Our mould customers want to get rid of hydraulic cylinders: they leak on the parts and the ejector never stops in the same place twice. I need an electric servo screw actuator that is built into an injection mould and moves an ejector plate or a slide. It needs 80 mm of stroke, 300 mm/s, 5 kN peak either way, and it must lift 250 kg upright all day. That load must stay up when the power goes, and the actuator must know its position when power returns. Plan for a million shots, out and back, with 5 kN in each. The mould's guides take side loads and stop the plate turning.

Space is tight. The motor may stand out 100 mm from the mould, 105 mm wide and 160 mm high with its sockets. End to end, at any point of the stroke, 350 mm. Keep it under 5.5 kg, as one fitter hangs it. The plates reach 60 °C, with oil mist and cooling water about. A failed motor must come off without opening the mould. The plates are already drawn. The fixed plate has an 80 mm bore, 5 mm deep, with four M8 threads on a 110 mm circle. A 60 mm bore then ends 41.5 mm from the face at a 10 mm web with three M6 threads on a 46 mm circle. The moving plate has a 42 mm bore and six M5 threads on a 53 mm circle. The far plate you can have bored to suit. Our drive gives 8 A at 400 V through M23 plugs, 6-pole power and 12-pole signal.

We'll sell about 300 a year, and I want to build each for around €2,500. We have sheet metal, CNC turning and milling, grinding, welding and printing in house, and regular suppliers for castings, mouldings, extrusions, forgings, rubber, painting and catalogue drive parts.

---

**What one shot asks for**

- Holding 250 kg upright takes 250 × 9.81 = 2.45 kN continuously. The peak is 5 kN, both ways.
- A shot is 160 mm of travel. With a 5 mm lead that is 32 turns, so a million shots are 32 million turns.
- The motor has 100 mm of length, and nobody can reach its front once it is on the mould.

**Using the mould as the frame**

1. *No tube.* A closed cylinder with a push rod needs 89.5 mm of motor, 41.5 mm to the web, 156 mm for nut and travel, about 20 mm of rod guide and 80 mm of rod out: 387 mm against 350. I seat the motor, the thrust bearing and the end bearing in the plates, and bolt the nut to the moving plate. This also saves the cost of a tube and rod.

2. *Planetary roller screw, 20 × 5.* A ball screw of this size carries about 14 kN dynamic: (14/5)³ = 22 million turns, or 0.7 million shots. The roller screw is rated at 55 kN, which gives 1,331 million turns. A 10 mm lead would halve the speed, but 250 kg would then need 5.3 Nm continuously, more than a motor in this space gives. Ten rollers run between a five-start spindle and nut. Two ring gears time them, and bronze carriers only space them. Thread grinding for 300 sets a year doesn't fit the cost aim, so I buy the set.

3. *Travel.* There are 156 mm between the end bearing and the tips of the thrust bearing's screws. Less the 65 mm nut, that leaves 91 mm: 80 mm of stroke and 5.5 mm beyond each limit.

4. *One bearing takes all thrust.* A double-row angular contact unit, 15 × 60 × 25, fits the 60 mm bore and the three M6. At about 19 kN dynamic it lasts (19/5)³ = 55 million turns, or 1.7 million shots. A forward pull passes through the spindle's 13.4 mm relief just ahead of the locknut: 5,000 N / 141 mm² = 35 MPa, plus the nut's preload. A 6202 steadies the far end. Its outer ring floats in a 35 mm bore, because 166 mm of steel plate grows 0.08 mm against a spindle that is 40 K cooler.

**Getting the motor into 100 mm**

5. *Hollow rotor with the coupling inside.* The coupling is 49.5 mm long. In front of a solid-shaft motor it would bring the length to 139 mm. A belt drive puts pulleys and a bracket, about 20 mm, between the plate and the motor: 109.5 mm. With a 42 mm bore in the rotor, the 39 mm coupling takes no length of its own.

6. *Torque.* At 80% efficiency each Nm gives 1,005 N, after about 0.4 Nm of drag. So 250 kg needs 2.84 Nm of the rated 3.1, and 5 kN needs 5.4 Nm of the 8 Nm that 8 A gives. The controller limits the thrust to 5 kN. 300 mm/s is 3,600 rpm.

7. *Rotor and stator.* The gap between magnets and stator is 0.5 mm a side, so the flange's bearing seat and spigot recess are bored in one set-up. The 85 mm stack is shrunk into the aluminium housing by 0.10 to 0.13 mm. At 110 °C the housing has outgrown it by 85 × 12×10⁻⁶ × 90 = 0.09 mm, so it still grips a stack of 85 mm or more, a limit to set with its maker; a dowel backs it up.

**Fastening a shaft that nobody can reach**

8. *Coupling.* A stainless bellows takes misalignment without play. Its front hub clamps on the spindle before the motor goes on. A second clamp would be out of reach inside the rotor, so the rear hub has a taper of 12° a side, drawn in by an M5 bolt from behind. At 5.5 Nm the bolt pulls 5.5 kN, and the taper holds about 15 Nm at a friction of 0.1. It seats at any angle, and it frees itself because tan 12° = 0.21 is above the friction. The bolt is reached through a sealed M10 × 1 plug in the cover.

**Holding and remembering**

9. *Brake.* The screw can be driven backward: 250 kg puts up to 2,452 × 0.005/2π = 1.95 Nm on it. A 6 Nm permanent-magnet brake holds that. It sits around the rear bearing's boss, so the two share length. A shim of 0.3 to 0.8 mm, picked at assembly, sets its 0.2 mm air gap.

10. *Encoder.* The stroke is 16 turns, so a single-turn sensor would need homing. I use a battery-free multi-turn absolute encoder with a hollow shaft, which leaves the way to the draw bolt open.

11. *Wires.* Both M23 sockets stand on top, since the width is the tighter limit. Wires drop through two 14 mm shafts to four plugs, no two alike. The stator's leads lie in a guard ring, away from the spinning armature.

**How each piece is made**

A die-casting tool at, say, €40,000 would add €133 to each unit in the first year, so the pieces come from stock.

- Front flange: 6061, milled from plate. An O-ring round its pilot seals it to the mould; without one, water that creeps in along the plate would meet only the front bearing's seal. The edge of the plate's 80 mm bore must be broken, so that it doesn't cut the ring.
- Stator housing: 6063 extrusion, so that ribs and screw grooves need no milling; bored, with a spigot turned on each end, and painted.
- Rear housing: 6061, milled in three set-ups; painted with its seats masked.
- Rotor shaft: C45, turned; both bearing seats ground in one holding.
- Clamp hub and drive hub: 304, turned, so that they weld to the bellows.
- Lead guard: phenolic tube, turned; an insulator beside the winding.
- Wipers: black acetal, turned, with the spindle's thread in the lip.
- Rear cover: 6061, cut by laser, then countersunk and tapped.
- Brake shim: 304 strip, cut by laser.
- Gasket: NBR, cut by laser; 1 mm thick in a 0.8 mm gap, with the cover stopping on metal.
- Bought: screw set, motor set, brake, encoder, bearings, locknut, bellows, sockets, seals, screws and other small standard parts.

**Order of assembly**

1. Screw a wiper along the thread into each end of the nut, snap it in, and bolt the nut to the moving plate. With the fixed plate in place, fit the thrust bearing from the motor's side with its locknut, then the end bearing.
2. Weld the bellows to both hubs on a mandrel. Clamp the coupling to the spindle, against its step.
3. Glue the magnets to the shaft, press on the front bearing, slide it into the flange and fit its snap ring.
4. Shrink the stator into its housing and glue in the lead guard. Lower the housing over the rotor and fix it with four M2.5 screws, which hold the front half together while the rear is open.
5. Fit armature and rear bearing, then the rear housing with brake, shim and wave washer. Draw it on with eight M5 × 60.
6. Fit encoder, sockets and earth; push the plugs home in sight; close the cover.
7. On the mould, push the shut motor over the coupling, fit the mould's four M8 screws, tighten the draw bolt and close the plug. Teach the zero once.

To change a motor, prop any upright load first, because the brake leaves with the motor, and reverse step 7. Unpropped, 250 kg drops, so before release for upright loads the mould must get a prop that can be set from outside, with the mould shut, at any point of the stroke. What it stands on, and how it reaches the moving plate past the plates already drawn and carries 2.45 kN there, has to be worked out on the mould's drawings. The model doesn't have this prop yet. The corners of the rear housing are relieved so that a key reaches the M8 screws.

**Check against the brief**

- Stroke 80 mm: met. Speed 300 mm/s: met by the motor at 3,600 rpm; the thrust bearing with contact seals is listed to about 3,500 rpm, so its maker must clear this duty or the gap-sealed version go in; its heating is to be tested.
- 5 kN: met by the motor, 5.4 of 8 Nm. The bellows is rated at 10 Nm; the clamp hub's grip has to be worked out.
- 250 kg continuously: 2.84 of 3.1 Nm, only 8% in hand on an estimated drag: not shown. The motor's heat on a 60 °C plate, 5 kN strokes included, must be calculated before release, then tested; 10.5 mm is free for a longer stack.
- A million shots at 5 kN: met by calculation for the screw and the thrust bearing, which sets the limit at 1.7 million; the coupling is to be tested.
- Load held without power: met, 6 Nm against 1.95.
- Position at power-up: met, 16 turns of 4,096. A replacement motor brings its own encoder, so the zero must be taught again.
- Stopping in the same place: not shown; the screw's play is still to be agreed with its maker.
- Motor stands out 89.5 mm of 100, 93 mm wide of 105, 142.5 mm high of 160; 311 mm end to end of 350: all met.
- Mass: about 4.3 kg, estimated from sizes; met. A steel flange and steel housings would add about 1.3 kg and break the limit.
- Oil mist and water: O-rings, one of them between flange and plate, gasket and sealed bearings; to be tested. The open screw has only grease against rust and needs a coating.
- Motor off without opening the mould: met for a level stroke; for an upright load not met until the mould has that prop.
- Plate interfaces: met; pilot 80 mm and M8 on 110, bearing 60 and M6 on 46, nut 42 and M5 on 53. 8 A, 400 V, M23 with 6 and 12 poles: met. Whether the drive reads BiSS-C must be asked.
- €2,500: not costed; quotes are needed before release. Stock material, the bought screw set and the missing tube serve it.

Weak spots: there are no buffers or limit switches, so a wrong zero can run the nut into the end bearing or the fixed plate's web; buffers in the mould stay open with the buyer. The brake alone should stop the unloaded nut in about 4.5 mm, but lowering 250 kg at full speed it may need 10 mm, more than the 5.5 mm beyond the limit. The controller must therefore start slowing at least 5 mm before each limit. Both stopping distances are estimates to be tested. Each millisecond that the brake takes to close adds 0.3 mm, which must be counted in before the slowing point is set. The motor's housings can only be parted off the mould, because their tie screws' heads face the plate.

design.py (build123d, millimetres) builds the pieces and their assembly, and ends with product, the parts list, where each made piece names the folder of its shop programs. Its other words: bodies: what moves as one, the first standing still; joins: how the copies of a body hold; joints: a tree, each at 0 in the pose drawn; couples: gears, screws, belts and cables; cables: drawn only; order: each copy with the way it comes from, and how far; show: about six seconds of the product at work; stands: false if it is held, hung or bolted down; mounted: what a wall, door or bench holds; part_of: the larger machine; yearly: how many are made in a year; spec: the ratings, loads, sizes and flows of such a product; drives: what moves each axis; tools: tool points with their payload; unit: two parts of one bought reducer or screw; tolerances: datums, sizes and fits that matter, by piece. Part 1 of 2:

FILE: design.py
"""Servo roller screw actuator for injection moulds: screw 20 x 5, 5 kN, 80 mm of stroke.

A hollow-shaft servo turns the spindle through a bellows coupling that lies inside its rotor.
Pieces are drawn along their own z, which becomes the product's x. A "station" is a distance
from the motor's flange face, positive toward the rear. Outlines are (diameter, z) corners.
"""

from math import acos, ceil, cos, degrees, floor, hypot, pi, radians, sin, sqrt, tan

from build123d import *


# ---- Roller screw: right hand, 90 degree flanks. A catalogue set, hardened, thread-ground, matched and timed by its maker
LEAD, STARTS = 5, 5
PITCH = LEAD / STARTS
ROOT_FLAT = 0.1
THREAD_PHASE = 0.25  # a spindle groove crosses the piece's +x at this z
SPINDLE_PD, SPINDLE_CREST, SPINDLE_ROOT = 19.8, 20.1, 19.34
ROLLER_PD, ROLLER_CREST, ROLLER_ROOT = 6.6, 6.94, 6.2
CROWN_R = ROLLER_PD / 2 / sin(radians(45))  # the rollers' flanks are crowned, and bear on the pitch circle
NUT_PD, NUT_CREST, NUT_ROOT = 33, 32.7, 33.42
THREAD_LEAD_IN = 0.9
ROLLERS = 10  # sorted by diameter, to set the play between spindle and nut
ORBIT_R = (SPINDLE_PD + ROLLER_PD) / 2
MODULE, PRESSURE_ANGLE, BACKLASH = 0.3, 25, 0.04
ROLLER_TEETH, RING_TEETH = 22, 110
SHIFT = (ROLLER_CREST - ROLLER_PD) / (2 * MODULE) - 1  # brings the tooth tips down to the thread's crests
TOOTH = MODULE * (pi / 2 + 2 * SHIFT * tan(radians(PRESSURE_ANGLE)))

# ---- Spindle and its bearings
TIP, SPINDLE_LENGTH = -221.5, 250
TAIL = TIP + SPINDLE_LENGTH
JOURNAL_D, BEARING_PRESS = 15, 0.01  # pressed bearing seats are ground to k5; the fixed bearing slides on and is clamped
END_SEAT_D = JOURNAL_D + BEARING_PRESS
COLLAR_D, COLLAR_W = 19.1, 3  # under the thread's root, so that the nut and its wipers pass over it
HUB_BORE, HUB_STOP_D, CLAMP_HUB_AT = 12, 13.6, 3.5  # the coupling butts against a step
TAIL_D = HUB_BORE - 0.02
END_BEARING_AT, END_BEARING_W, FIXED_AT, FIXED_W = -218.5, 11, -41.5, 25
# A bearing: bore, inner ring's land, outer ring's land, outside, width, ball, and where its rows of balls lie
B6202 = dict(bore=JOURNAL_D, land=19.4, lip=31, outside=35, width=END_BEARING_W, ball=6, rows=[5.5])
ZKLF1560 = dict(bore=JOURNAL_D, land=28.5, lip=36.3, outside=60, width=FIXED_W, ball=6, rows=[7, 18])
FIXED_BOLT_R, FIXED_BOLTS, FIXED_HOLE_D, FIXED_SCREW_L = 23, 3, 6.8, 35
FIXED_GROOVE = (57, 17, 19.5)
SEAL_T, SEAL_SUNK = 1, 0.3
LOCKNUT_D, LOCKNUT_W, LOCKNUT_PITCH = 33, 16, 1  # ZMA 15/33, M15 x 1
LOCKNUT_AT = FIXED_AT + FIXED_W
LOCKNUT_END = LOCKNUT_AT + LOCKNUT_W
THREAD_FROM, THREAD_TO = END_BEARING_AT + END_BEARING_W, FIXED_AT - COLLAR_W
RELIEF_W, RELIEF_DEEP = 1.5, 0.3  # grinding reliefs
CIRCLIP_D, CIRCLIP_T, CIRCLIP_SLOT = 14.3, 1, 1.1  # groove to DIN 471, 15 x 1
SPINDLE_OUTLINE = [
    (END_SEAT_D - 1, TIP), (END_SEAT_D, TIP + 0.5), (END_SEAT_D, THREAD_FROM),
    (COLLAR_D, THREAD_FROM), (SPINDLE_CREST, THREAD_FROM + THREAD_LEAD_IN),
    (SPINDLE_CREST, THREAD_TO - THREAD_LEAD_IN), (COLLAR_D, THREAD_TO), (COLLAR_D, FIXED_AT),
    (JOURNAL_D, FIXED_AT), (JOURNAL_D, LOCKNUT_END - 0.7), (HUB_STOP_D, LOCKNUT_END), (HUB_STOP_D, CLAMP_HUB_AT),
    (TAIL_D, CLAMP_HUB_AT), (TAIL_D, TAIL - 0.5), (TAIL_D - 1, TAIL)]
SPINDLE_GROOVES = [  # (root diameter, from, to)
    (CIRCLIP_D, END_BEARING_AT - CIRCLIP_SLOT, END_BEARING_AT),
    (JOURNAL_D - 2 * RELIEF_DEEP, THREAD_FROM - RELIEF_W, THREAD_FROM),
    (JOURNAL_D - 2 * RELIEF_DEEP, FIXED_AT, FIXED_AT + RELIEF_W),
    (JOURNAL_D - 1.6, LOCKNUT_AT - 3.5, LOCKNUT_AT - 0.5),
    (TAIL_D - 2 * RELIEF_DEEP, CLAMP_HUB_AT, CLAMP_HUB_AT + RELIEF_W)]
CENTRE_D = 4  # centre hole in the tail

# ---- Nut, about its own middle
NUT_AT, NUT_D, NUT_L = -144, 42, 65
NUT_END = NUT_L / 2
NUT_FLANGE_D, NUT_FLANGE_W, NUT_FILLET = 64, 20, 0.8
NUT_LEAD_D, NUT_LEAD_L = 41.7, 11  # eased ahead of the ground spigot
NUT_BOLT_R, NUT_BOLTS, NUT_BOLT_START = 26.5, 6, 30
NUT_BORE, NUT_THREAD_END = 37, 17
PORT_D, PORT_FACE_D, PORT_FACE_R = 6, 12.5, 30.8
PORT_TAP, PORT_DRILL, PORT_WAY_D = 8, 10, 2.5
RING_GEAR_W, CARRIER_T, END_PLAY = 6.2, 3, 0.1
CARRIER_AT = NUT_THREAD_END + RING_GEAR_W + END_PLAY
CARRIER_D, CARRIER_BORE, PIN_D = 36.6, 20.8, 3
SNAP_T, SNAP_SLOT, NUT_SNAP_D = 1.5, 1.6, 38.4  # groove for an SB 37 ring
WIPER_AT = CARRIER_AT + CARRIER_T + END_PLAY + SNAP_SLOT
WIPER_T, WIPER_STEP_D, WIPER_STEP = NUT_END - WIPER_AT, 26.5, 0.5
WIPER_PLAY = 0.3  # on the lip's diameter before fitting; the press in the nut and warmth take up most of it
WIPER_BORE, WIPER_ROOT = 19.4 + WIPER_PLAY, 20.14 + WIPER_PLAY  # the lip carries the five-start thread, and runs just clear of the flanks
WIPER_PHASE = THREAD_PHASE + PITCH / 2
BEAD_D, BEAD_FROM, BEAD_TO, WIPER_CUP_D, WIPER_CUP_L = 37.3, 0.6, 1.4, 35, 3  # a bead near the free end of the wiper's thin rim snaps into the nut
WIPER_NECK_D, WIPER_NECK_FROM, WIPER_NECK_W = 36.6, BEAD_TO - 0.1, 1.1  # the rim bends at a neck behind the bead
WIPER_NECK_TO = WIPER_NECK_FROM + WIPER_NECK_W
WIPER_D, RING_GEAR_PRESS = NUT_BORE + 0.08, 0.05
ROLLER_END = CARRIER_AT - 2 * END_PLAY
ROLLER_TIP, ROLLER_PIN_D = ROLLER_END + CARRIER_T, PIN_D - 0.08
ROLLER_TEETH_FROM, ROLLER_NECK_D, ROLLER_NECK_W = 18, 5.5, 2
NUT_OUTSIDE = [
    (NUT_LEAD_D - 0.8, -NUT_END), (NUT_LEAD_D, 0.4 - NUT_END), (NUT_LEAD_D, NUT_LEAD_L - NUT_END),
    (NUT_D, NUT_LEAD_L + 0.5 - NUT_END), (NUT_D, -NUT_FLANGE_W / 2),
    (NUT_FLANGE_D - 1, -NUT_FLANGE_W / 2), (NUT_FLANGE_D, 0.5 - NUT_FLANGE_W / 2),
    (NUT_FLANGE_D, NUT_FLANGE_W / 2 - 0.5), (NUT_FLANGE_D - 1, NUT_FLANGE_W / 2),
    (NUT_D, NUT_FLANGE_W / 2), (NUT_D, NUT_END - 0.4), (NUT_D - 0.8, NUT_END)]
NUT_MOUTH = [
    (NUT_BORE + 0.6, NUT_END), (NUT_BORE, NUT_END - 0.5), (NUT_BORE, NUT_THREAD_END),
    (NUT_CREST + 1, NUT_THREAD_END), (NUT_CREST, NUT_THREAD_END - THREAD_LEAD_IN)]
COVE_W = 2  # half-round grinding relief between spigot and flange
COVE_AT = -(NUT_FLANGE_W + COVE_W) / 2
NUT_GROOVES = [(NUT_SNAP_D, WIPER_AT - SNAP_SLOT, WIPER_AT),
               (BEAD_D + 0.1, WIPER_AT + BEAD_FROM, WIPER_AT + BEAD_TO),
               (NUT_BORE + 2 * RELIEF_DEEP, NUT_THREAD_END, NUT_THREAD_END + RELIEF_W)]
ROLLER_HALF = [
    (ROLLER_CREST, ROLLER_END - THREAD_LEAD_IN), (ROLLER_CREST - 1, ROLLER_END), (ROLLER_PIN_D, ROLLER_END),
    (ROLLER_PIN_D, ROLLER_TIP - 0.3), (ROLLER_PIN_D - 0.6, ROLLER_TIP)]
RING_GEAR_D, RING_GEAR_BORE, RING_GEAR_ROOT = NUT_BORE + RING_GEAR_PRESS, NUT_PD - 0.8, NUT_PD + 0.5
RING_GEAR_OUTSIDE = [(RING_GEAR_D - 0.6, 0), (RING_GEAR_D, 0.5), (RING_GEAR_D, RING_GEAR_W)]
CARRIER_OUTSIDE = [(CARRIER_D - 0.6, 0), (CARRIER_D, 0.3), (CARRIER_D, CARRIER_T - 0.3), (CARRIER_D - 0.6, CARRIER_T)]
WIPER_OUTSIDE = [(NUT_BORE - 0.4, 0), (NUT_BORE, BEAD_FROM), (BEAD_D, BEAD_TO - 0.3), (BEAD_D, WIPER_NECK_FROM),
                 (WIPER_NECK_D, WIPER_NECK_FROM), (WIPER_NECK_D, WIPER_NECK_TO), (WIPER_D, WIPER_NECK_TO), (WIPER_D, WIPER_T)]
WIPER_INSIDE = [(WIPER_STEP_D, WIPER_T), (WIPER_STEP_D, WIPER_T - WIPER_STEP), (WIPER_BORE, WIPER_T - WIPER_STEP),
                (WIPER_BORE, WIPER_CUP_L), (WIPER_CUP_D, WIPER_CUP_L), (WIPER_CUP_D, 0)]
OVERRUN = 5.5  # free way beyond each of the controller's limits; the brake alone stops the nut from full speed in 4.5
STROKE_OUT = NUT_AT - NUT_END - THREAD_FROM - OVERRUN
STROKE_IN = LOCKNUT_AT - FIXED_SCREW_L - NUT_AT - NUT_END - OVERRUN

# ---- Coupling
HUB_D, BELLOWS_AT, DRIVE_HUB_AT, DRIVE_HUB_BACK, ROTOR_FLOOR = 38, 19, 38.5, 45, 46
CUFF_D, CUFF_L, FOLDS, FOLD_PITCH = 30, 2.5, 4, 3.6
BELLOWS_WALL, END_RING_D, CUFF_PLAY = 0.25, 36, 0.05  # the end rings slide onto the hubs and are welded there
CUFF_SEAT_D = CUFF_D - CUFF_PLAY
CLAMP_SCREW_AT, CLAMP_SCREW_OFF, CLAMP_SEAT, CLAMP_BORE_D = 9.5, 12, 3.5, 7.5
SLIT_W, SLIT_TO, SLIT_SAW_D, SLIT_SAW_STOP = 1, 16, 40, 0
# The drive hub's taper finds the rotor at any angle and frees itself; drawn in with 5.5 Nm on the bolt, it holds 15 Nm or more
TAPER_D, TAPER_ANGLE, TAPER_L = 18, 12, 7
TAPER = 2 * tan(radians(TAPER_ANGLE))
TAPER_TIP, TAPER_FLOOR = ROTOR_FLOOR + TAPER_L, ROTOR_FLOOR + TAPER_L + 1
CLAMP_HUB_OUTSIDE = [
    (HUB_D - 1, CLAMP_HUB_AT), (HUB_D, CLAMP_HUB_AT + 0.5), (HUB_D, BELLOWS_AT - 0.3), (HUB_D - 0.6, BELLOWS_AT),
    (CUFF_SEAT_D, BELLOWS_AT), (CUFF_SEAT_D, BELLOWS_AT + CUFF_L - 0.3), (CUFF_SEAT_D - 0.6, BELLOWS_AT + CUFF_L)]
CLAMP_HUB_INSIDE = [(HUB_BORE + 1, BELLOWS_AT + CUFF_L), (HUB_BORE + 1, SLIT_TO - SLIT_W), (HUB_BORE, SLIT_TO - SLIT_W),
                    (HUB_BORE, CLAMP_HUB_AT + 0.3), (HUB_BORE + 0.6, CLAMP_HUB_AT)]
DRIVE_HUB_OUTSIDE = [
    (CUFF_SEAT_D - 0.6, DRIVE_HUB_AT - CUFF_L), (CUFF_SEAT_D, DRIVE_HUB_AT - CUFF_L + 0.3), (CUFF_SEAT_D, DRIVE_HUB_AT),
    (HUB_D - 0.6, DRIVE_HUB_AT), (HUB_D, DRIVE_HUB_AT + 0.3), (HUB_D, DRIVE_HUB_BACK - 1), (HUB_D - 2, DRIVE_HUB_BACK),
    (TAPER_D + TAPER * (ROTOR_FLOOR - DRIVE_HUB_BACK), DRIVE_HUB_BACK), (TAPER_D - TAPER * (TAPER_L - 0.5), TAPER_TIP - 0.5),
    (TAPER_D - TAPER * TAPER_L - 1, TAPER_TIP)]

# ---- Motor, outside
SQUARE, CORNER_CUT = 93, 8
HALF = SQUARE / 2
FLANGE_T, REAR_AT, BLOCK_AT, MOTOR_L = 13, 54, 60, 87
PILOT_D, PILOT_L = 80, 4.5
PLATE_SEAL, PLATE_SEAL_GROOVE = (78, 1), (78.4, -3.2, -1.7)  # an O-ring round the pilot, squeezed by a fifth in the plate's bore
SLOT_W, SLOT_R = 8.5, 55  # four M8 on a 110 circle
TIE, TIE_SEAT, TIE_SINK_D, TIE_L = (28.3, 40.7), 5.2, 9.4, 60
TIES = [(sx * a, sy * b) for a, b in (TIE, TIE[::-1]) for sx in (1, -1) for sy in (1, -1)]
KEEPER, KEEPER_SEAT, KEEPER_SINK_D, KEEPER_L = (20.8, 43.3), 2.7, 4.9, 16
KEEPERS = [KEEPER, (-KEEPER[1], KEEPER[0]), (-KEEPER[0], -KEEPER[1]), (KEEPER[1], -KEEPER[0])]
BARREL_D, TIE_GROOVE_D = 95, 6.6
RIB = [(16.4, 42.6), (19.1, HALF), (26.8, HALF), (27.1, 45.8), (25.3, 41.9), (27, 37)]
SCALLOP_R, SCALLOP_W, SCALLOP_ARC = HALF - 0.1, 5, 18.4  # its ends run out at a cutter's radius
FLANGE_SCALLOP_FROM, REAR_SCALLOP_TO = 7, 74.5
NOTCH, NOTCH_R, EDGE_R = 32.5, 7.5, 3
BLOCK_TOP, BLOCK_SIDE, BLOCK_UNDER, BLOCK_ROOT = 62, -39.3, 48.5, 44
SOCKET_AT, SIGNAL_Y, POWER_Y = 73.5, 13.3, -19.1
SOCKET_SQUARE, SOCKET_FLANGE_T, SOCKET_SCREWS = 25.5, 2.5, 19.8  # M23 flange receptacle
SOCKET_BORE, INSERT_T, INSERT_SUNK = 19.5, 7, 12
SOCKET_NECK_D, SOCKET_FLATS = 25, 23
SIGNAL = dict(base=6.5, ring=12, ridges=8, top=26.5)
POWER = dict(base=14.5, ring=19.3, ridges=5, top=34)
PIN_L, PIN_SUNK, EARTH_LEAD = 19, 3, 1.5  # the earth contact makes first and breaks last
SOCKET_SEAL, SOCKET_SEAL_GROOVE = (18, 1.5), (17.6, 21.8, 1.15)  # O-ring under each flange

# ---- Motor, inside
SPIGOT_D, SPIGOT_L, SPIGOT_PLAY = 89, 3.8, 0.06
RECESS_L = SPIGOT_L + 0.2
HOUSING_SEAL, SEAL_ROOT_D, SEAL_GROOVE_W, SEAL_LAND = (87, 1), 87.4, 1.5, 0.9  # an O-ring in each spigot, squeezed by a fifth
SHAFT_NOSE, SHAFT_D, SHAFT_BORE, SHAFT_COLLAR_D = -2.5, 50, 42, 54
FRONT_BEARING_AT, FRONT_BEARING_D, REAR_BEARING_D, BEARING_W = -1.5, 65, 32, 7
FRONT_BEARING_END = FRONT_BEARING_AT + BEARING_W
FLANGE_SNAP_D = 66.8  # groove for an SB 65 ring
STATOR_D, STATOR_BORE, STACK_AT, STACK_L, COILS, COIL_HEAD, TOOTH_W = 85, 60, 16, 30, 12, 4.5, 8
STACK_END = STACK_AT + STACK_L
STATOR_SEAT_D = STATOR_D - 0.1  # shrunk in with the housing at 130 C; it stays tight to 110 C
STATOR_SEAT_BAND = [-0.03, 0]  # the seat is bored to size or under, never over
DOWEL_D, DOWEL_L, DOWEL_AT, KEYWAY_DEEP = 3, 5, STACK_AT + STACK_L / 2, 1.3  # a dowel in the underside keys the stack
DOWEL_HOLE_D = DOWEL_D - 0.02  # reamed under size, so that the m6 dowel stays tight in the warm housing
MAGNET_D, MAGNET_BORE, POLES = 59, 52, 14
ROTOR_BACK, REAR_BEARING_AT, REAR_JOURNAL_D, ARMATURE_PILOT_D = 53, 58, 20, 23
FRONT_SEAT_D, REAR_SEAT_D = SHAFT_D + BEARING_PRESS, REAR_JOURNAL_D + BEARING_PRESS
B6810 = dict(bore=SHAFT_D, land=55, lip=60, outside=FRONT_BEARING_D, width=BEARING_W, ball=4, rows=[3.5])
B6804 = dict(bore=REAR_JOURNAL_D, land=23.8, lip=28.2, outside=REAR_BEARING_D, width=BEARING_W, ball=3.5, rows=[3.5])
LEAD_RING = (74, 80)
BRAKE_D, ARMATURE_D, BOSS_D, ARMATURE_T, AIR_GAP, BRAKE_ROOM_D = 70, 68, 46, 4, 0.2, 83
BRAKE_AT = ROTOR_BACK + ARMATURE_T + AIR_GAP
BULKHEAD_AT, BULKHEAD_BACK = 70, 75
SHIM_T, SHIM_D, SHIM_BORE = 0.5, BRAKE_D - 2, BOSS_D + 0.6  # picked from 0.3 to 0.8 on assembly, to set the brake's air gap
BRAKE_END = BULKHEAD_AT - SHIM_T
BRAKE_L = BRAKE_END - BRAKE_AT
WAVE_GAP, BOSS_BORE = 1, 27
ENCODER_AT, ENCODER_END, ENCODER_D, ENCODER_ROTOR_D, ENCODER_BORE, ENCODER_FLAT, EAR_T = 68, 78.5, 37, 24, 16, 7.2, 2
STUB_D, STUB_PITCH, STUB_AT, SHAFT_END, ENCODER_NUT_T, ENCODER_NUT_AF = 14, 1, 76, 82, 3, 21  # M14 x 1 for the encoder's nut
STUB_RELIEF = (STUB_D - 1.5, STUB_AT, STUB_AT + 2)
DRAW_BOLT_SEAT, DRAW_BOLT_ROOM_D = 58, 9
REAR_ROOM_D, NECK_R, COVER_T, GASKET_T, GASKET_GAP = 72, 12, 3, 1, 0.8
BAY_W, BAY_FLOOR, BAY_ROOF, BAY_R, BAY_AT = 45, 28, 43.5, 5.5, 66  # the plugs lie in a bay under the sockets, open to the rear
COVER_STOP = MOTOR_L - COVER_T  # the cover bears on a bare land, which earths it and holds the gasket's squeeze to a fifth
COVER_SEAT = COVER_STOP - GASKET_GAP
GASKET_LAP, COVER_LAP, COVER_PLAY = 6.5, 8, 0.25  # how far their recesses reach beyond the rear room
ACCESS_D, ACCESS_PITCH, ACCESS_L, ACCESS_HEAD_D, ACCESS_HEAD_T = 10, 1, 3.5, 16, 2.5  # a screw plug over the draw bolt
ACCESS_SEAL, ACCESS_SEAL_GROOVE = (11, 1), (10.6, 13.6, 0.8)
WIRE_SHAFT_D, WIRE_SHAFT_FLOOR, WIRE_BEND_R = 14, 29, 6.2
# The lead guard shrouds the brake's armature, backs the stack, and carries the stator's leads and headers in two channels
GUARD_BORE, GUARD_D, GUARD_TAIL_D, GUARD_SLEEVE_BORE = BRAKE_D + 0.8, STATOR_SEAT_D - 0.1, BRAKE_ROOM_D - 0.6, LEAD_RING[1] + 0.6
GUARD_COLLAR, GUARD_END, CHANNEL_FLOOR, CHANNEL_PLAY = ROTOR_BACK + 0.3, 62, 36.9, 0.1
HEADER_H, HEADER_R, HEADER_WALL, HEADER_L, LONG_HEADER_L, PLUG_NOSE, PLUG_L = 4, 1.6, 0.6, 7, 12.5, 5, 3
# A keyed plug pair: poles, their pitch, width, and its angle round the axis; no two are alike
PHASE_PLUG = dict(poles=3, pitch=3, width=10, angle=115)
SENSOR_PLUG = dict(poles=2, pitch=2, width=6, angle=68)
BRAKE_PLUG = dict(poles=2, pitch=3, width=7, angle=90)
ENCODER_PLUG = dict(poles=6, pitch=1.25, width=9.5)
# A plug's latch hooks behind a ramp on its header: (height over their backs, distance from the mouth)
LATCH_W, LATCH_RAMP = 3, [(0, -0.3), (0.45, -1.5), (0.45, -2), (0, -2)]
LATCH_ARM = [(0, PLUG_L), (1.1, PLUG_L), (1.1, -3.2), (0.45, -3.2), (0.1, -2.5), (0.1, -2.05), (0.6, -2.05), (0.6, PLUG_L - 1), (0, PLUG_L - 1)]
HEADER_SUNK = 0.5  # the flat on the brake that its header sits on
EARTH, LUG_T, LUG_L, EARTH_WASHER_T = (-28, 0), 1, 12, 0.5
CLEARANCE = {2.5: 2.9, 3: 3.4, 4: 4.5, 5: 5.5}
COUNTERSINK = 2.24  # head of ISO 10642, in diameters
CHAMFER = 0.5
FLANGE_OUTSIDE = [(PILOT_D - 1.4, -PILOT_L), (PILOT_D, 0.7 - PILOT_L), (PILOT_D, 0)]
FLANGE_INSIDE = [
    (SPIGOT_D + 0.8, FLANGE_T), (SPIGOT_D, FLANGE_T - 0.4), (SPIGOT_D, FLANGE_T - RECESS_L),
    (FRONT_BEARING_D + 0.8, FLANGE_T - RECESS_L), (FRONT_BEARING_D, FLANGE_T - RECESS_L - 0.4), (FRONT_BEARING_D, FRONT_BEARING_AT),
    (FRONT_BEARING_D - 4, FRONT_BEARING_AT), (FRONT_BEARING_D - 4, FRONT_BEARING_AT - 0.6), (SHAFT_D + 1, FRONT_BEARING_AT - 0.6),
    (SHAFT_D + 1, -PILOT_L)]
FLANGE_GROOVE = (FLANGE_SNAP_D, FRONT_BEARING_END, FRONT_BEARING_END + SNAP_SLOT)
HOUSING_FROM, HOUSING_TO = FLANGE_T - SPIGOT_L, REAR_AT + SPIGOT_L
HOUSING_INSIDE = [(STATOR_SEAT_D + 1, HOUSING_TO), (STATOR_SEAT_D, HOUSING_TO - CHAMFER), (STATOR_SEAT_D, STACK_AT),
                  (STATOR_D - 3, STACK_AT), (STATOR_D - 3, HOUSING_FROM)]
SEAL_GROOVES = [(SEAL_ROOT_D, z, z + SEAL_GROOVE_W) for z in (HOUSING_FROM + SEAL_LAND, HOUSING_TO - SEAL_LAND - SEAL_GROOVE_W)]
GUARD_OUTSIDE = [(GUARD_D - 1, STACK_END), (GUARD_D, STACK_END + CHAMFER), (GUARD_D, HOUSING_TO), (GUARD_TAIL_D, HOUSING_TO),
                 (GUARD_TAIL_D, GUARD_END - CHAMFER), (GUARD_TAIL_D - 1, GUARD_END)]
GUARD_INSIDE = [(GUARD_BORE + 0.6, GUARD_END), (GUARD_BORE, GUARD_END - 0.3), (GUARD_BORE, GUARD_COLLAR),
                (GUARD_SLEEVE_BORE, GUARD_COLLAR), (GUARD_SLEEVE_BORE, STACK_END)]
SHAFT_OUTSIDE = [
    (SHAFT_D - 1, SHAFT_NOSE), (FRONT_SEAT_D, SHAFT_NOSE + CHAMFER), (FRONT_SEAT_D, FRONT_BEARING_END), (SHAFT_COLLAR_D, FRONT_BEARING_END),
    (SHAFT_COLLAR_D, STACK_AT), (MAGNET_BORE - 0.04, STACK_AT), (MAGNET_BORE - 0.04, ROTOR_BACK - 1), (MAGNET_BORE - 2, ROTOR_BACK),
    (ARMATURE_PILOT_D - 0.03, ROTOR_BACK), (ARMATURE_PILOT_D - 0.03, REAR_BEARING_AT - 0.3), (ARMATURE_PILOT_D - 0.6, REAR_BEARING_AT),
    (REAR_SEAT_D, REAR_BEARING_AT), (REAR_SEAT_D, ENCODER_AT - CHAMFER), (REAR_JOURNAL_D - 1, ENCODER_AT),
    (ENCODER_BORE - 0.03, ENCODER_AT), (ENCODER_BORE - 0.03, STUB_AT - 0.3), (ENCODER_BORE - 0.6, STUB_AT),
    (STUB_D, STUB_AT), (STUB_D, SHAFT_END - 0.6), (STUB_D - 1.2, SHAFT_END)]
SHAFT_MOUTH = [
    (SHAFT_BORE + 1, SHAFT_NOSE), (SHAFT_BORE, SHAFT_NOSE + CHAMFER), (SHAFT_BORE, ROTOR_FLOOR), (TAPER_D + 1, ROTOR_FLOOR),
    (TAPER_D - TAPER * CHAMFER, ROTOR_FLOOR + CHAMFER), (TAPER_D - TAPER * (TAPER_FLOOR - ROTOR_FLOOR), TAPER_FLOOR), (CLEARANCE[5], TAPER_FLOOR)]
KEEPER_TAP, KEEPER_DRILL, TIE_TAP, TIE_DRILL = 7, 9, 12.5, 14.5
COVER_TAP, COVER_DRILL, SOCKET_TAP, SOCKET_DRILL = 7.5, 9.5, 6.5, 8.5


def polar(r, angle):
    return r * cos(radians(angle)), r * sin(radians(angle))


def bolt_circle(r, count, start=0):
    return [polar(r, start + 360 * k / count) for k in range(count)]


def square_of(side):
    return [(sx * side / 2, sy * side / 2) for sx, sy in ((1, 1), (-1, 1), (-1, -1), (1, -1))]


NUT_HOLES = bolt_circle(NUT_BOLT_R, NUT_BOLTS, NUT_BOLT_START)
FIXED_HOLES = bolt_circle(FIXED_BOLT_R, FIXED_BOLTS)
CARRIER_HOLES = bolt_circle(ORBIT_R, ROLLERS)
# Hole patterns inside the motor
ARMATURE_HOLES = bolt_circle(19.4, 3, 60)  # their heads pass the rear bearing, and the freed armature then draws it off
BRAKE_HOLES = bolt_circle(29.5, 4, 45)
ENCODER_HOLES = bolt_circle(25, 2, 90)
COVER_HOLES = [(0, BAY_ROOF + 3.5), *[polar(REAR_ROOM_D / 2 + 3.5, angle) for angle in (135, 200, 270, 340, 45)]]

ENCODER_MOUTH = Plane(((ENCODER_D + ENCODER_PLUG["width"]) / 2, HEADER_L / 2, BULKHEAD_BACK - ENCODER_AT + EAR_T + HEADER_H / 2),
                      x_dir=(-1, 0, 0), z_dir=(0, 1, 0)).location
POWER_PINS = dict(zip((1, 2, "PE", 4, 5, 6), [*bolt_circle(5.4, 5, 180), (0, 0)]))  # M23 power insert, 5 + PE
SIGNAL_PINS = [*bolt_circle(6, 9, 160), *bolt_circle(2.4, 3)]
UP = (Align.CENTER, Align.CENTER, Align.MIN)
DOWN = (Align.CENTER, Align.CENTER, Align.MAX)


# ---------------------------------------------------------------- sketches and tools

def mirrored(outline):
    """The same corners at the piece's other end, in the opposite order."""
    return [(d, -z) for d, z in reversed(outline)]


def half_section(*outlines):
    """The face to revolve about z."""
    with BuildSketch(Plane.XZ) as section:
        Polygon(*[(d / 2, z) for outline in outlines for d, z in outline], align=None)
    return section.sketch


def band(inner, outer, z0, z1):
    return half_section([(inner, z0), (outer, z0), (outer, z1), (inner, z1)])


def core(outline):
    """Closes an outline along the axis."""
    return [(0, outline[-1][1]), (0, outline[0][1])]


def rounded_outline(corners):
    """A face from (x, y, radius) corners."""
    with BuildSketch() as outline:
        with BuildLine():
            FilletPolyline(*[c[:2] for c in corners], radius=[c[2] for c in corners], close=True)
        make_face()
    return outline.sketch


def thread_groove(root_d, crest_d, lead, crowned=False):
    """One turn of the vee groove, from the root to just past the crests."""
    root = root_d / 2
    mouth = crest_d / 2 + (0.03 if crest_d > root_d else -0.03)

    def flank(r, side):
        relief = sqrt(2) * (r - ROLLER_PD / 2) ** 2 / CROWN_R if crowned else 0
        return r, side * (ROOT_FLAT / 2 + abs(r - root) + relief)

    with BuildPart() as groove:
        with BuildSketch(Plane.XZ):
            with BuildLine():
                for r in (root, mouth):
                    Line(flank(r, -1), flank(r, 1))
                for side in (-1, 1):
                    if crowned:
                        ThreePointArc(flank(root, side), flank(ROLLER_PD / 2, side), flank(mouth, side))
                    else:
                        Line(flank(root, side), flank(mouth, side))
            make_face()
        sweep(path=Helix(lead, lead, root), is_frenet=True)
    return groove.part


def groove_places(z0, z1, lead, phase):
    """A turn of groove at every pitch: with a lead of five pitches they join into five starts."""
    return [(0, 0, k * PITCH + phase) for k in range(floor((z0 - lead - phase) / PITCH), ceil((z1 - phase) / PITCH) + 1)]


def toothed(teeth, root_d, tip_d, thickness):
    """Involute spur teeth, of that thickness on the pitch circle, the first on +x."""
    pitch_d = MODULE * teeth
    base_d = pitch_d * cos(radians(PRESSURE_ANGLE))

    def half_angle(d):
        involute = lambda a: tan(a) - a
        return degrees(thickness / pitch_d + involute(radians(PRESSURE_ANGLE)) - involute(acos(min(base_d / d, 1))))

    step, flank = 360 / teeth, (root_d, (root_d + tip_d) / 2, tip_d)
    with BuildSketch() as wheel:
        with BuildLine():
            for at in (k * step for k in range(teeth)):
                rise = [polar(d / 2, at - half_angle(d)) for d in flank]
                fall = [polar(d / 2, at + half_angle(d)) for d in reversed(flank)]
                ThreePointArc(*rise)
                ThreePointArc(rise[-1], polar(tip_d / 2, at), fall[0])
                ThreePointArc(*fall)
                ThreePointArc(fall[-1], polar(root_d / 2, at + step / 2), polar(root_d / 2, at + step - half_angle(root_d)))
        make_face()
    return wheel.sketch


def ring_gear_teeth():
    return toothed(RING_TEETH, RING_GEAR_BORE, RING_GEAR_ROOT, TOOTH + BACKLASH / 2)


def scallop_arc(side):
    """The middle line of the shallow scallop in one side of the motor."""
    return Edge.make_circle(SCALLOP_R + SCALLOP_W / 2, start_angle=side - SCALLOP_ARC / 2, end_angle=side + SCALLOP_ARC / 2)


def scallops(*sides):
    with BuildSketch() as slots:
        for side in sides:
            SlotArc(scallop_arc(side), SCALLOP_W)
    return slots.sketch


def flange_outline():
    with BuildSketch() as outline:
        Rectangle(SQUARE, SQUARE)
        chamfer(vertices(), CORNER_CUT)
    return outline.sketch


def housing_section():
    """The extrusion: a round barrel with four flats, and a rib beside each tie screw."""
    with BuildSketch() as section:
        Circle(BARREL_D / 2)
        Rectangle(SQUARE, SQUARE, mode=Mode.INTERSECT)
        with PolarLocations(0, 4):
            Polygon(*reversed(RIB), align=None)
            Polygon(*[(-x, y) for x, y in RIB], align=None)
        with Locations(*TIES):
            Circle(TIE_GROOVE_D / 2, mode=Mode.SUBTRACT)
    return section.sketch


REAR_BASE = [(-NOTCH, NOTCH, NOTCH_R), (-HALF, NOTCH, EDGE_R), (-HALF, -NOTCH, EDGE_R), (-NOTCH, -NOTCH, NOTCH_R),
             (-NOTCH, -HALF, EDGE_R), (NOTCH, -HALF, EDGE_R), (NOTCH, -NOTCH, NOTCH_R), (HALF, -NOTCH, EDGE_R),
             (HALF, NOTCH, EDGE_R), (NOTCH, NOTCH, NOTCH_R)]
REAR_BODY = [*REAR_BASE, (NOTCH, HALF, EDGE_R), (-NOTCH, HALF, EDGE_R)]
REAR_BLOCK = [*REAR_BASE, (NOTCH, BLOCK_TOP, EDGE_R), (BLOCK_SIDE, BLOCK_TOP, EDGE_R), (BLOCK_SIDE, BLOCK_UNDER, 1),
              (-NOTCH, BLOCK_ROOT, 5.5)]
BLOCK_FACE = Plane((0, BLOCK_TOP, SOCKET_AT), x_dir=(0, 0, 1), z_dir=(0, 1, 0))


def room_outline(lap=0):
    """The round rear room with the plug bay above it, grown by lap all round."""
    with BuildSketch() as outline:
        Circle(REAR_ROOM_D / 2 + lap)
        with Locations((0, BAY_ROOF / 2)):
            RectangleRounded(BAY_W + 2 * lap, BAY_ROOF + 2 * lap, max(BAY_R + lap, 1))
        fillet(vertices().filter_by(lambda v: abs(abs(v.X) - BAY_W / 2 - lap) < 0.01 and abs(hypot(v.X, v.Y) - REAR_ROOM_D / 2 - lap) < 0.01),
               NECK_R - lap)
    return outline.sketch


def bay_outline():
    with BuildSketch() as outline, Locations((0, (BAY_FLOOR + BAY_ROOF) / 2)):
        RectangleRounded(BAY_W, BAY_ROOF - BAY_FLOOR, BAY_R)
    return outline.sketch


def gasket_outline():
    with BuildSketch() as outline:
        add(room_outline(GASKET_LAP - COVER_PLAY))
        add(room_outline(-0.5), mode=Mode.SUBTRACT)
        with Locations(*COVER_HOLES):
            Circle(CLEARANCE[3] / 2, mode=Mode.SUBTRACT)
    return outline.sketch


def shim_outline():
    with BuildSketch() as outline:
        Circle(SHIM_D / 2)
        Circle(SHIM_BORE / 2, mode=Mode.SUBTRACT)
        with Locations(*BRAKE_HOLES):
            Circle(CLEARANCE[4] / 2, mode=Mode.SUBTRACT)
    return outline.sketch


def keyed_outline(width, height):
    """A plug's nose, with its lower corners cut so that it enters one way only."""
    with BuildSketch() as outline:
        Rectangle(width, height)
        chamfer(vertices().group_by(Axis.Y)[0], 0.8)
    return outline.sketch


def latch_section(corners):
    with BuildSketch(Plane.YZ) as section:
        Polygon(*[(HEADER_H / 2 + height, z) for height, z in corners], align=None)
    return section.sketch


def on_face(z, spots, up=True):
    """Places on a face at z that looks toward +z, or toward -z."""
    return [Location((x, y, z), (0 if up else 180, 0, 0)) for x, y in spots]


def blind_hole(d, depth, pilot_d=None, pilot_depth=None):
    """What a drill leaves below z = 0, with its point; a tapped hole is d wide to depth, and then its pilot."""
    pilot_d, pilot_depth = pilot_d or d, pilot_depth or depth
    steps = [(d, 0), (d, -depth), (pilot_d, -depth), (pilot_d, -pilot_depth)]
    with BuildPart() as hole:
        revolve(half_section(dict.fromkeys(steps), [(0, -pilot_depth - pilot_d / 2 * tan(radians(20))), (0, 0)]), Axis.Z)
    return hole.part


# ---------------------------------------------------------------- wiper and coupling

def make_wiper():
    groove = thread_groove(WIPER_ROOT, WIPER_BORE, LEAD)
    with BuildPart() as wiper:
        revolve(half_section(WIPER_OUTSIDE, WIPER_INSIDE), Axis.Z)
        with Locations(*groove_places(WIPER_CUP_L, WIPER_T - WIPER_STEP, LEAD, WIPER_PHASE)):
            add(groove, mode=Mode.SUBTRACT)
    return wiper.part


def make_clamp_hub():
    saw_at = SLIT_TO - SLIT_SAW_D / 2
    with BuildPart() as hub:
        revolve(half_section(CLAMP_HUB_OUTSIDE, CLAMP_HUB_INSIDE), Axis.Z)
        with Locations(Plane((-CLAMP_SCREW_OFF, CLAMP_SEAT, CLAMP_SCREW_AT), z_dir=(0, 1, 0))):
            Cylinder(CLAMP_BORE_D / 2, HUB_D, align=UP, mode=Mode.SUBTRACT)
            Hole(CLEARANCE[4] / 2, CLAMP_SEAT)
            Hole(2, HUB_D)
        with BuildSketch(Plane.XZ):  # the slit that the screw draws shut
            SlotCenterPoint((SLIT_SAW_STOP - HUB_D / 2, saw_at), (SLIT_SAW_STOP, saw_at), SLIT_SAW_D)
        extrude(amount=SLIT_W / 2, both=True, mode=Mode.SUBTRACT)
        with Locations((0, 0, SLIT_TO)):  # the cross slit that frees the lower jaw
            Box(2 * HUB_D, HUB_D, SLIT_W, align=(Align.CENTER, Align.MAX, Align.MAX), mode=Mode.SUBTRACT)
    return hub.part


def make_drive_hub():
    with BuildPart() as hub:
        revolve(half_section(DRIVE_HUB_OUTSIDE, core(DRIVE_HUB_OUTSIDE)), Axis.Z)
        Hole(2.5, MOTOR_L)  # M5 for the draw bolt
    return hub.part


def make_bellows():
    root, crest = (CUFF_D + BELLOWS_WALL) / 2, (HUB_D + 0.5) / 2
    first = (BELLOWS_AT + DRIVE_HUB_AT - (FOLDS - 1) * FOLD_PITCH) / 2
    folds = [(r, first + (k + side / 4) * FOLD_PITCH) for k in range(FOLDS) for r, side in ((root, -1), (crest, -1), (crest, 1), (root, 1))]
    with BuildPart() as bellows:
        with BuildSketch(Plane.XZ):
            with BuildLine():
                FilletPolyline((root, BELLOWS_AT), *folds, (root, DRIVE_HUB_AT), radius=0.8)
            trace(line_width=BELLOWS_WALL)
        revolve(axis=Axis.Z)
        for z in (BELLOWS_AT, DRIVE_HUB_AT - CUFF_L):  # end rings, thick enough to weld to the hubs
            revolve(band(CUFF_D, END_RING_D, z, z + CUFF_L), Axis.Z)
    return bellows.part


# ---------------------------------------------------------------- motor

def make_front_flange():
    with BuildPart() as flange:
        extrude(flange_outline(), FLANGE_T, dir=(0, 0, 1))
        revolve(half_section(FLANGE_OUTSIDE, core(FLANGE_OUTSIDE)), Axis.Z)
        revolve(half_section(FLANGE_INSIDE, core(FLANGE_INSIDE)), Axis.Z, mode=Mode.SUBTRACT)
        revolve(band(SHAFT_D, *FLANGE_GROOVE), Axis.Z, mode=Mode.SUBTRACT)
        revolve(band(PLATE_SEAL_GROOVE[0], PILOT_D + 1, *PLATE_SEAL_GROOVE[1:]), Axis.Z, mode=Mode.SUBTRACT)
        with BuildSketch():
            with PolarLocations(SLOT_R + SLOT_W, 4, 45):
                SlotCenterToCenter(2 * SLOT_W, SLOT_W)
        extrude(amount=FLANGE_T, mode=Mode.SUBTRACT)
        extrude(Pos(0, 0, FLANGE_SCALLOP_FROM) * scallops(0, 90, 180, 270), FLANGE_T, dir=(0, 0, 1), mode=Mode.SUBTRACT)
        with Locations(*on_face(0, TIES, up=False)):
            CounterBoreHole(CLEARANCE[5] / 2, TIE_SINK_D / 2, TIE_SEAT)
        with Locations(*on_face(0, KEEPERS, up=False)):
            CounterBoreHole(CLEARANCE[2.5] / 2, KEEPER_SINK_D / 2, KEEPER_SEAT)
    return flange.part


def make_stator_housing():
    spigot = SPIGOT_D - SPIGOT_PLAY
    spigots = [(spigot - 0.8, HOUSING_FROM), (spigot, HOUSING_FROM + 0.4), (spigot, HOUSING_TO - 0.4), (spigot - 0.8, HOUSING_TO)]
    keeper_hole = blind_hole(2.5, KEEPER_TAP, 2.05, KEEPER_DRILL)
    with BuildPart() as housing:
        extrude(Pos(0, 0, FLANGE_T) * housing_section(), REAR_AT - FLANGE_T, dir=(0, 0, 1))
        revolve(half_section(spigots, core(spigots)), Axis.Z)
        revolve(half_section(HOUSING_INSIDE, core(HOUSING_INSIDE)), Axis.Z, mode=Mode.SUBTRACT)
        for root, z0, z1 in SEAL_GROOVES:
            revolve(band(root, SPIGOT_D, z0, z1), Axis.Z, mode=Mode.SUBTRACT)
        with Locations(*on_face(FLANGE_T, KEEPERS, up=False)):
            add(keeper_hole, mode=Mode.SUBTRACT)
        with Locations(Plane((0, -HALF, DOWEL_AT), z_dir=(0, -1, 0))):
            Hole(DOWEL_HOLE_D / 2, DOWEL_L)
    return housing.part


def make_rear_housing():
    wave_seat = REAR_BEARING_AT + BEARING_W + WAVE_GAP
    inside = [  # from the front: spigot recess, brake room, bearing boss, encoder seat
        (SPIGOT_D + 0.8, REAR_AT), (SPIGOT_D, REAR_AT + 0.4), (SPIGOT_D, REAR_AT + RECESS_L), (BRAKE_ROOM_D, REAR_AT + RECESS_L),
        (BRAKE_ROOM_D, BULKHEAD_AT), (BOSS_D, BULKHEAD_AT), (BOSS_D, REAR_BEARING_AT + 0.4), (BOSS_D - 0.8, REAR_BEARING_AT),
        (REAR_BEARING_D + 0.8, REAR_BEARING_AT), (REAR_BEARING_D, REAR_BEARING_AT + 0.4), (REAR_BEARING_D, wave_seat),
        (BOSS_BORE, wave_seat), (BOSS_BORE, ENCODER_AT), (ENCODER_D, ENCODER_AT), (ENCODER_D, BULKHEAD_BACK - 0.4),
        (ENCODER_D + 0.8, BULKHEAD_BACK)]
    tie_hole = blind_hole(5, TIE_TAP, 4.2, TIE_DRILL)
    cover_hole = blind_hole(3, COVER_TAP, 2.5, COVER_DRILL)
    socket_hole = blind_hole(2.5, SOCKET_TAP, 2.05, SOCKET_DRILL)
    bulkhead = BULKHEAD_BACK - BULKHEAD_AT
    with BuildPart() as housing:
        extrude(Pos(0, 0, REAR_AT) * rounded_outline(REAR_BODY), BLOCK_AT - REAR_AT, dir=(0, 0, 1))
        extrude(Pos(0, 0, BLOCK_AT) * rounded_outline(REAR_BLOCK), MOTOR_L - BLOCK_AT, dir=(0, 0, 1))
        extrude(Pos(0, 0, REAR_AT) * scallops(0, 180, 270), REAR_SCALLOP_TO - REAR_AT, dir=(0, 0, 1), mode=Mode.SUBTRACT)
        extrude(Pos(0, 0, REAR_AT) * scallops(90), BLOCK_AT - REAR_AT, dir=(0, 0, 1), mode=Mode.SUBTRACT)
        for lap, floor_at in ((COVER_LAP, COVER_STOP), (GASKET_LAP, COVER_SEAT), (0, BULKHEAD_BACK)):
            extrude(Pos(0, 0, floor_at) * room_outline(lap), MOTOR_L - floor_at, dir=(0, 0, 1), mode=Mode.SUBTRACT)
        chamfer(faces().sort_by(Axis.Z)[-1].inner_wires()[0].edges(), 0.4)
        extrude(Pos(0, 0, BAY_AT) * bay_outline(), BULKHEAD_BACK - BAY_AT, dir=(0, 0, 1), mode=Mode.SUBTRACT)
        revolve(half_section(inside, core(inside)), Axis.Z, mode=Mode.SUBTRACT)
        with Locations(*on_face(REAR_AT, TIES, up=False)):
            add(tie_hole, mode=Mode.SUBTRACT)
        with Locations(*on_face(COVER_SEAT, COVER_HOLES)):
            add(cover_hole, mode=Mode.SUBTRACT)
        with Locations(*on_face(BULKHEAD_BACK, BRAKE_HOLES)):
            CounterSinkHole(CLEARANCE[4] / 2, 4 * COUNTERSINK / 2, bulkhead, 90)
        for size, spots in ((3, ENCODER_HOLES), (4, [EARTH])):
            with Locations(*on_face(BULKHEAD_BACK, spots)):
                Cylinder(size / 2, bulkhead, align=DOWN, mode=Mode.SUBTRACT)
        with Locations(BLOCK_FACE), Locations((0, SIGNAL_Y), (0, POWER_Y)):
            Hole(WIRE_SHAFT_D / 2, BLOCK_TOP - WIRE_SHAFT_FLOOR)
            with Locations(*square_of(SOCKET_SCREWS)):
                add(socket_hole, mode=Mode.SUBTRACT)
    return housing.part


def make_rotor_shaft():
    draw_bolt_way = [(CLEARANCE[5], DRAW_BOLT_SEAT), (DRAW_BOLT_ROOM_D, DRAW_BOLT_SEAT), (DRAW_BOLT_ROOM_D, SHAFT_END)]
    with BuildPart() as shaft:
        revolve(half_section(SHAFT_OUTSIDE[::-1], SHAFT_MOUTH, draw_bolt_way), Axis.Z)
        revolve(band(STUB_RELIEF[0], ENCODER_BORE, *STUB_RELIEF[1:]), Axis.Z, mode=Mode.SUBTRACT)
        with Locations((ENCODER_FLAT, 0, ENCODER_AT)):  # the flat that clocks the encoder
            Box(ENCODER_BORE, ENCODER_BORE, STUB_AT - ENCODER_AT, align=(Align.MIN, Align.CENTER, Align.MIN), mode=Mode.SUBTRACT)
        with Locations(*on_face(ROTOR_BACK, ARMATURE_HOLES)):
            Hole(1.5, ROTOR_BACK - ROTOR_FLOOR)
    return shaft.part


def make_lead_guard():
    with BuildPart() as guard:
        revolve(half_section(GUARD_OUTSIDE, GUARD_INSIDE), Axis.Z)
        with BuildSketch(Plane.XY.offset(ROTOR_BACK)):
            for plug in (PHASE_PLUG, SENSOR_PLUG):
                with PolarLocations(CHANNEL_FLOOR, 1, plug["angle"]):
                    RectangleRounded(3 * HEADER_H, plug["width"] + CHANNEL_PLAY, HEADER_R, align=(Align.MIN, Align.CENTER))
        extrude(amount=GUARD_END - ROTOR_BACK, mode=Mode.SUBTRACT)
    return guard.part


def make_brake_shim():
    with BuildPart() as shim:
        extrude(shim_outline(), SHIM_T, dir=(0, 0, 1))
    return shim.part


def make_rear_cover():
    with BuildPart() as cover:
        extrude(room_outline(COVER_LAP - COVER_PLAY), COVER_T, dir=(0, 0, 1))
        Hole(ACCESS_D / 2)
        with Locations(*on_face(COVER_T, COVER_HOLES)):
            CounterSinkHole(CLEARANCE[3] / 2, 3 * COUNTERSINK / 2, counter_sink_angle=90)
    return cover.part


def make_gasket():
    with BuildPart() as gasket:
        extrude(gasket_outline(), GASKET_T, dir=(0, 0, 1))
    return gasket.part


# ---------------------------------------------------------------- bought roller screw set
# The pins that clock the two ring gears to each other are left out

def make_spindle():
    groove = thread_groove(SPINDLE_ROOT, SPINDLE_CREST, LEAD)
    with BuildPart() as spindle:
        revolve(half_section(SPINDLE_OUTLINE, [(CENTRE_D, TAIL), (0, TAIL - CENTRE_D / 2), (0, TIP)]), Axis.Z)
        for root, z0, z1 in SPINDLE_GROOVES:
            revolve(band(root, SPINDLE_CREST, z0, z1), Axis.Z, mode=Mode.SUBTRACT)
        with Locations(*groove_places(THREAD_FROM, THREAD_TO, LEAD, THREAD_PHASE)):
            add(groove, mode=Mode.SUBTRACT)
    return spindle.part


def make_nut():
    groove = thread_groove(NUT_ROOT, NUT_CREST, LEAD)
    plug_hole = blind_hole(PORT_D, PORT_TAP, 5, PORT_DRILL)
    with BuildPart() as nut:
        revolve(half_section(NUT_OUTSIDE, NUT_MOUTH, mirrored(NUT_MOUTH)), Axis.Z)
        fillet(edges().filter_by(GeomType.CIRCLE).filter_by_position(Axis.Z, 0, NUT_FLANGE_W / 2).sort_by(SortBy.RADIUS)[0], NUT_FILLET)
        with BuildSketch(Plane.XZ):
            SlotCenterPoint((NUT_D / 2 + 1, COVE_AT), (NUT_D / 2, COVE_AT), COVE_W)
        revolve(axis=Axis.Z, mode=Mode.SUBTRACT)
        for root, z0, z1 in NUT_GROOVES:
            for end in (1, -1):
                revolve(band(NUT_BORE - 1, root, end * z0, end * z1), Axis.Z, mode=Mode.SUBTRACT)
        with Locations(*on_face(NUT_FLANGE_W / 2, NUT_HOLES)):
            Hole(CLEARANCE[5] / 2, NUT_FLANGE_W)
        with Locations(Plane((-PORT_FACE_R, 0, 0), z_dir=(-1, 0, 0))):  # grease port
            Cylinder(PORT_FACE_D / 2, 5, align=UP, mode=Mode.SUBTRACT)
            add(plug_hole, mode=Mode.SUBTRACT)
            Hole(PORT_WAY_D / 2, PORT_FACE_R - ORBIT_R)
        with Locations(*groove_places(-NUT_THREAD_END, NUT_THREAD_END, LEAD, THREAD_PHASE + PITCH / 2)):
            add(groove, mode=Mode.SUBTRACT)
    return nut.part

def make_roller():
    """The teeth are cut through the thread, so that the ends pass the spindle too."""
    groove = thread_groove(ROLLER_ROOT, ROLLER_CREST, PITCH, crowned=True)
    teeth = toothed(ROLLER_TEETH, ROLLER_CREST - 4.5 * MODULE, ROLLER_CREST + 0.1, TOOTH - BACKLASH / 2)
    outline = mirrored(ROLLER_HALF) + ROLLER_HALF
    with BuildPart() as roller:
        revolve(half_section(outline, core(outline)), Axis.Z)
        for end in (1, -1):
            neck = end * (ROLLER_TEETH_FROM - ROLLER_NECK_W), end * ROLLER_TEETH_FROM
            revolve(band(ROLLER_NECK_D, ROLLER_CREST + 1, *neck), Axis.Z, mode=Mode.SUBTRACT)
        with Locations(*groove_places(-ROLLER_END, ROLLER_END, PITCH, THREAD_PHASE)):
            add(groove, mode=Mode.SUBTRACT)
        for end in (1, -1):
            with BuildSketch(Plane.XY.offset(end * (ROLLER_TEETH_FROM - 1))):
                Circle(ROLLER_PD)
                add(teeth, mode=Mode.SUBTRACT)
            extrude(amount=RING_GEAR_W + 1, dir=(0, 0, end), mode=Mode.SUBTRACT)
    return roller.part


def make_ring_gear():
    with BuildPart() as ring:
        revolve(half_section(RING_GEAR_OUTSIDE, core(RING_GEAR_OUTSIDE)), Axis.Z)
        extrude(ring_gear_teeth(), RING_GEAR_W, dir=(0, 0, 1), mode=Mode.SUBTRACT)
    return ring.part


def make_carrier():
    with BuildPart() as carrier:
        revolve(half_section(CARRIER_OUTSIDE, [(CARRIER_BORE, CARRIER_T), (CARRIER_BORE, 0)]), Axis.Z)
        with Locations(*CARRIER_HOLES):
            Hole(PIN_D / 2)
    return carrier.part


# ---------------------------------------------------------------- other bought parts

def make_ring(bore, outside, width, edge=0):
    with BuildPart() as ring:
        revolve(band(bore, outside, 0, width), Axis.Z)
        if edge:
            chamfer(edges().filter_by(GeomType.CIRCLE), edge)
    return ring.part


def ball_row_r(land, lip, ball):
    return min((land + lip) / 4, land / 2 + 0.35 * ball)


def make_inner_ring(bore, land, lip, width, ball, rows, **_):
    with BuildPart() as ring:
        revolve(band(bore, land, 0, width), Axis.Z)
        chamfer(edges().filter_by(GeomType.CIRCLE).sort_by(SortBy.RADIUS)[:2], 0.3)
        with Locations(*[(0, 0, z) for z in rows]):
            Torus(ball_row_r(land, lip, ball), ball / 2 + 0.03, mode=Mode.SUBTRACT)
    return ring.part


def make_outer_ring(land, lip, outside, width, ball, rows, **_):
    """With its balls, each row drawn as the ring that it sweeps."""
    row_r, rim = ball_row_r(land, lip, ball), SEAL_T + SEAL_SUNK
    with BuildPart() as ring:
        revolve(band(lip, outside, 0, width), Axis.Z)
        chamfer(edges().filter_by(GeomType.CIRCLE).sort_by(SortBy.RADIUS)[-2:], 0.4)
        revolve(band(min(2 * row_r + ball / 2, lip - 0.8), lip, rim, width - rim), Axis.Z)
        with Locations(*[(0, 0, z) for z in rows]):
            Torus(row_r, ball / 2)
    return ring.part


def make_seal(land, lip, **_):
    return make_ring(land + 0.1, lip, SEAL_T)


def make_flanged_outer_ring():
    plain = make_outer_ring(**ZKLF1560)
    with BuildPart() as ring:
        add(plain)
        revolve(band(FIXED_GROOVE[0], ZKLF1560["outside"], *FIXED_GROOVE[1:]), Axis.Z, mode=Mode.SUBTRACT)
        with Locations(*FIXED_HOLES):
            Hole(FIXED_HOLE_D / 2)
    return ring.part


def make_locknut():
    with BuildPart() as nut:
        revolve(half_section([(JOURNAL_D, 0), (LOCKNUT_D - 5, 0), (LOCKNUT_D - 5, 1), (LOCKNUT_D, 1),
                              (LOCKNUT_D, LOCKNUT_W - 0.5), (LOCKNUT_D - 1, LOCKNUT_W), (JOURNAL_D, LOCKNUT_W)]), Axis.Z)
        with Locations((0, 0, LOCKNUT_W - 5)), PolarLocations(LOCKNUT_D / 2, 4, 45), Locations(Rot(0, 90, 0)):
            Hole(2, 4)  # for a hook spanner
    return nut.part


def make_circlip():
    with BuildPart() as clip:
        with BuildSketch():
            with Locations((0, -0.5)):
                Circle(8.9)
            with Locations((-2.1, 9), (2.1, 9)):
                RectangleRounded(3.4, 4.4, 1.4)
                Circle(0.85, mode=Mode.SUBTRACT)
            Circle(CIRCLIP_D / 2, mode=Mode.SUBTRACT)
            Rectangle(0.9, JOURNAL_D, align=(Align.CENTER, Align.MIN), mode=Mode.SUBTRACT)
        extrude(amount=CIRCLIP_T)
    return clip.part


def make_snap_ring(groove_d, width):
    with BuildPart() as ring:
        revolve(band(groove_d - 2 * width, groove_d, 0, SNAP_T), Axis.Z, 335)
    return ring.part


def make_stator_core():
    with BuildSketch() as slots:
        Circle(39)
        Circle(31.5, mode=Mode.SUBTRACT)
        with PolarLocations(35, COILS):
            Rectangle(12, TOOTH_W, mode=Mode.SUBTRACT)
        with PolarLocations(31, COILS, 180 / COILS):
            Rectangle(4, 2)
    with BuildPart() as stack:
        revolve(band(STATOR_BORE, STATOR_D, 0, STACK_L), Axis.Z)
        chamfer(edges().filter_by(GeomType.CIRCLE).sort_by(SortBy.RADIUS)[-2:], 0.4)
        extrude(slots.sketch, STACK_L, dir=(0, 0, 1), mode=Mode.SUBTRACT)
        with Locations((0, -STATOR_D / 2)):  # keyway, behind a tooth
            Box(DOWEL_D + 0.05, 2 * KEYWAY_DEEP, STACK_L, align=UP, mode=Mode.SUBTRACT)
    return stack.part


def make_winding():
    """Twelve tooth coils and the ring that connects them."""
    with BuildPart() as coil:
        with BuildSketch(Plane.YZ.offset(31.8)), Locations((0, STACK_L / 2)):
            RectangleRounded(15, STACK_L + 2 * COIL_HEAD, COIL_HEAD)
            Rectangle(TOOTH_W, STACK_L, mode=Mode.SUBTRACT)
        extrude(amount=6.4)
    with BuildPart() as winding:
        revolve(band(*LEAD_RING, STACK_L + COIL_HEAD - 1, ROTOR_BACK - STACK_AT), Axis.Z)
        with PolarLocations(0, COILS):
            add(coil.part)
    return winding.part


def make_thermistor():
    with BuildPart() as sensor:
        Box(4, 2.4, 2, align=UP)
    return sensor.part


def make_magnet_ring():
    with BuildPart() as ring:
        revolve(band(MAGNET_BORE, MAGNET_D, 0, STACK_L), Axis.Z)
        chamfer(edges().filter_by(GeomType.CIRCLE).sort_by(SortBy.RADIUS)[:2], 0.4)
        with PolarLocations(MAGNET_D / 2, POLES):
            Box(4, 1.5, STACK_L, align=UP, mode=Mode.SUBTRACT)
    return ring.part


def make_brake_magnet():
    with BuildPart() as magnet:
        revolve(band(BOSS_D + 0.05, BRAKE_D, 0, BRAKE_L), Axis.Z)
        revolve(band(52, 64, 0, 0.5), Axis.Z, mode=Mode.SUBTRACT)
        with Locations((0, 0, BRAKE_L)), PolarLocations(BRAKE_D / 2, 1, BRAKE_PLUG["angle"]):
            Box(2 * HEADER_SUNK, BRAKE_D, HEADER_L, align=DOWN, mode=Mode.SUBTRACT)
        with Locations(*on_face(BRAKE_L, BRAKE_HOLES)):
            Hole(2, 7)
    return magnet.part


def make_brake_armature():
    with BuildPart() as armature:
        revolve(band(ARMATURE_PILOT_D, ARMATURE_D, 0, ARMATURE_T), Axis.Z)
        chamfer(edges().filter_by(GeomType.CIRCLE), 0.4)
        with Locations(*on_face(ARMATURE_T, ARMATURE_HOLES)):
            CounterSinkHole(CLEARANCE[3] / 2, 3 * COUNTERSINK / 2, counter_sink_angle=90)
    return armature.part
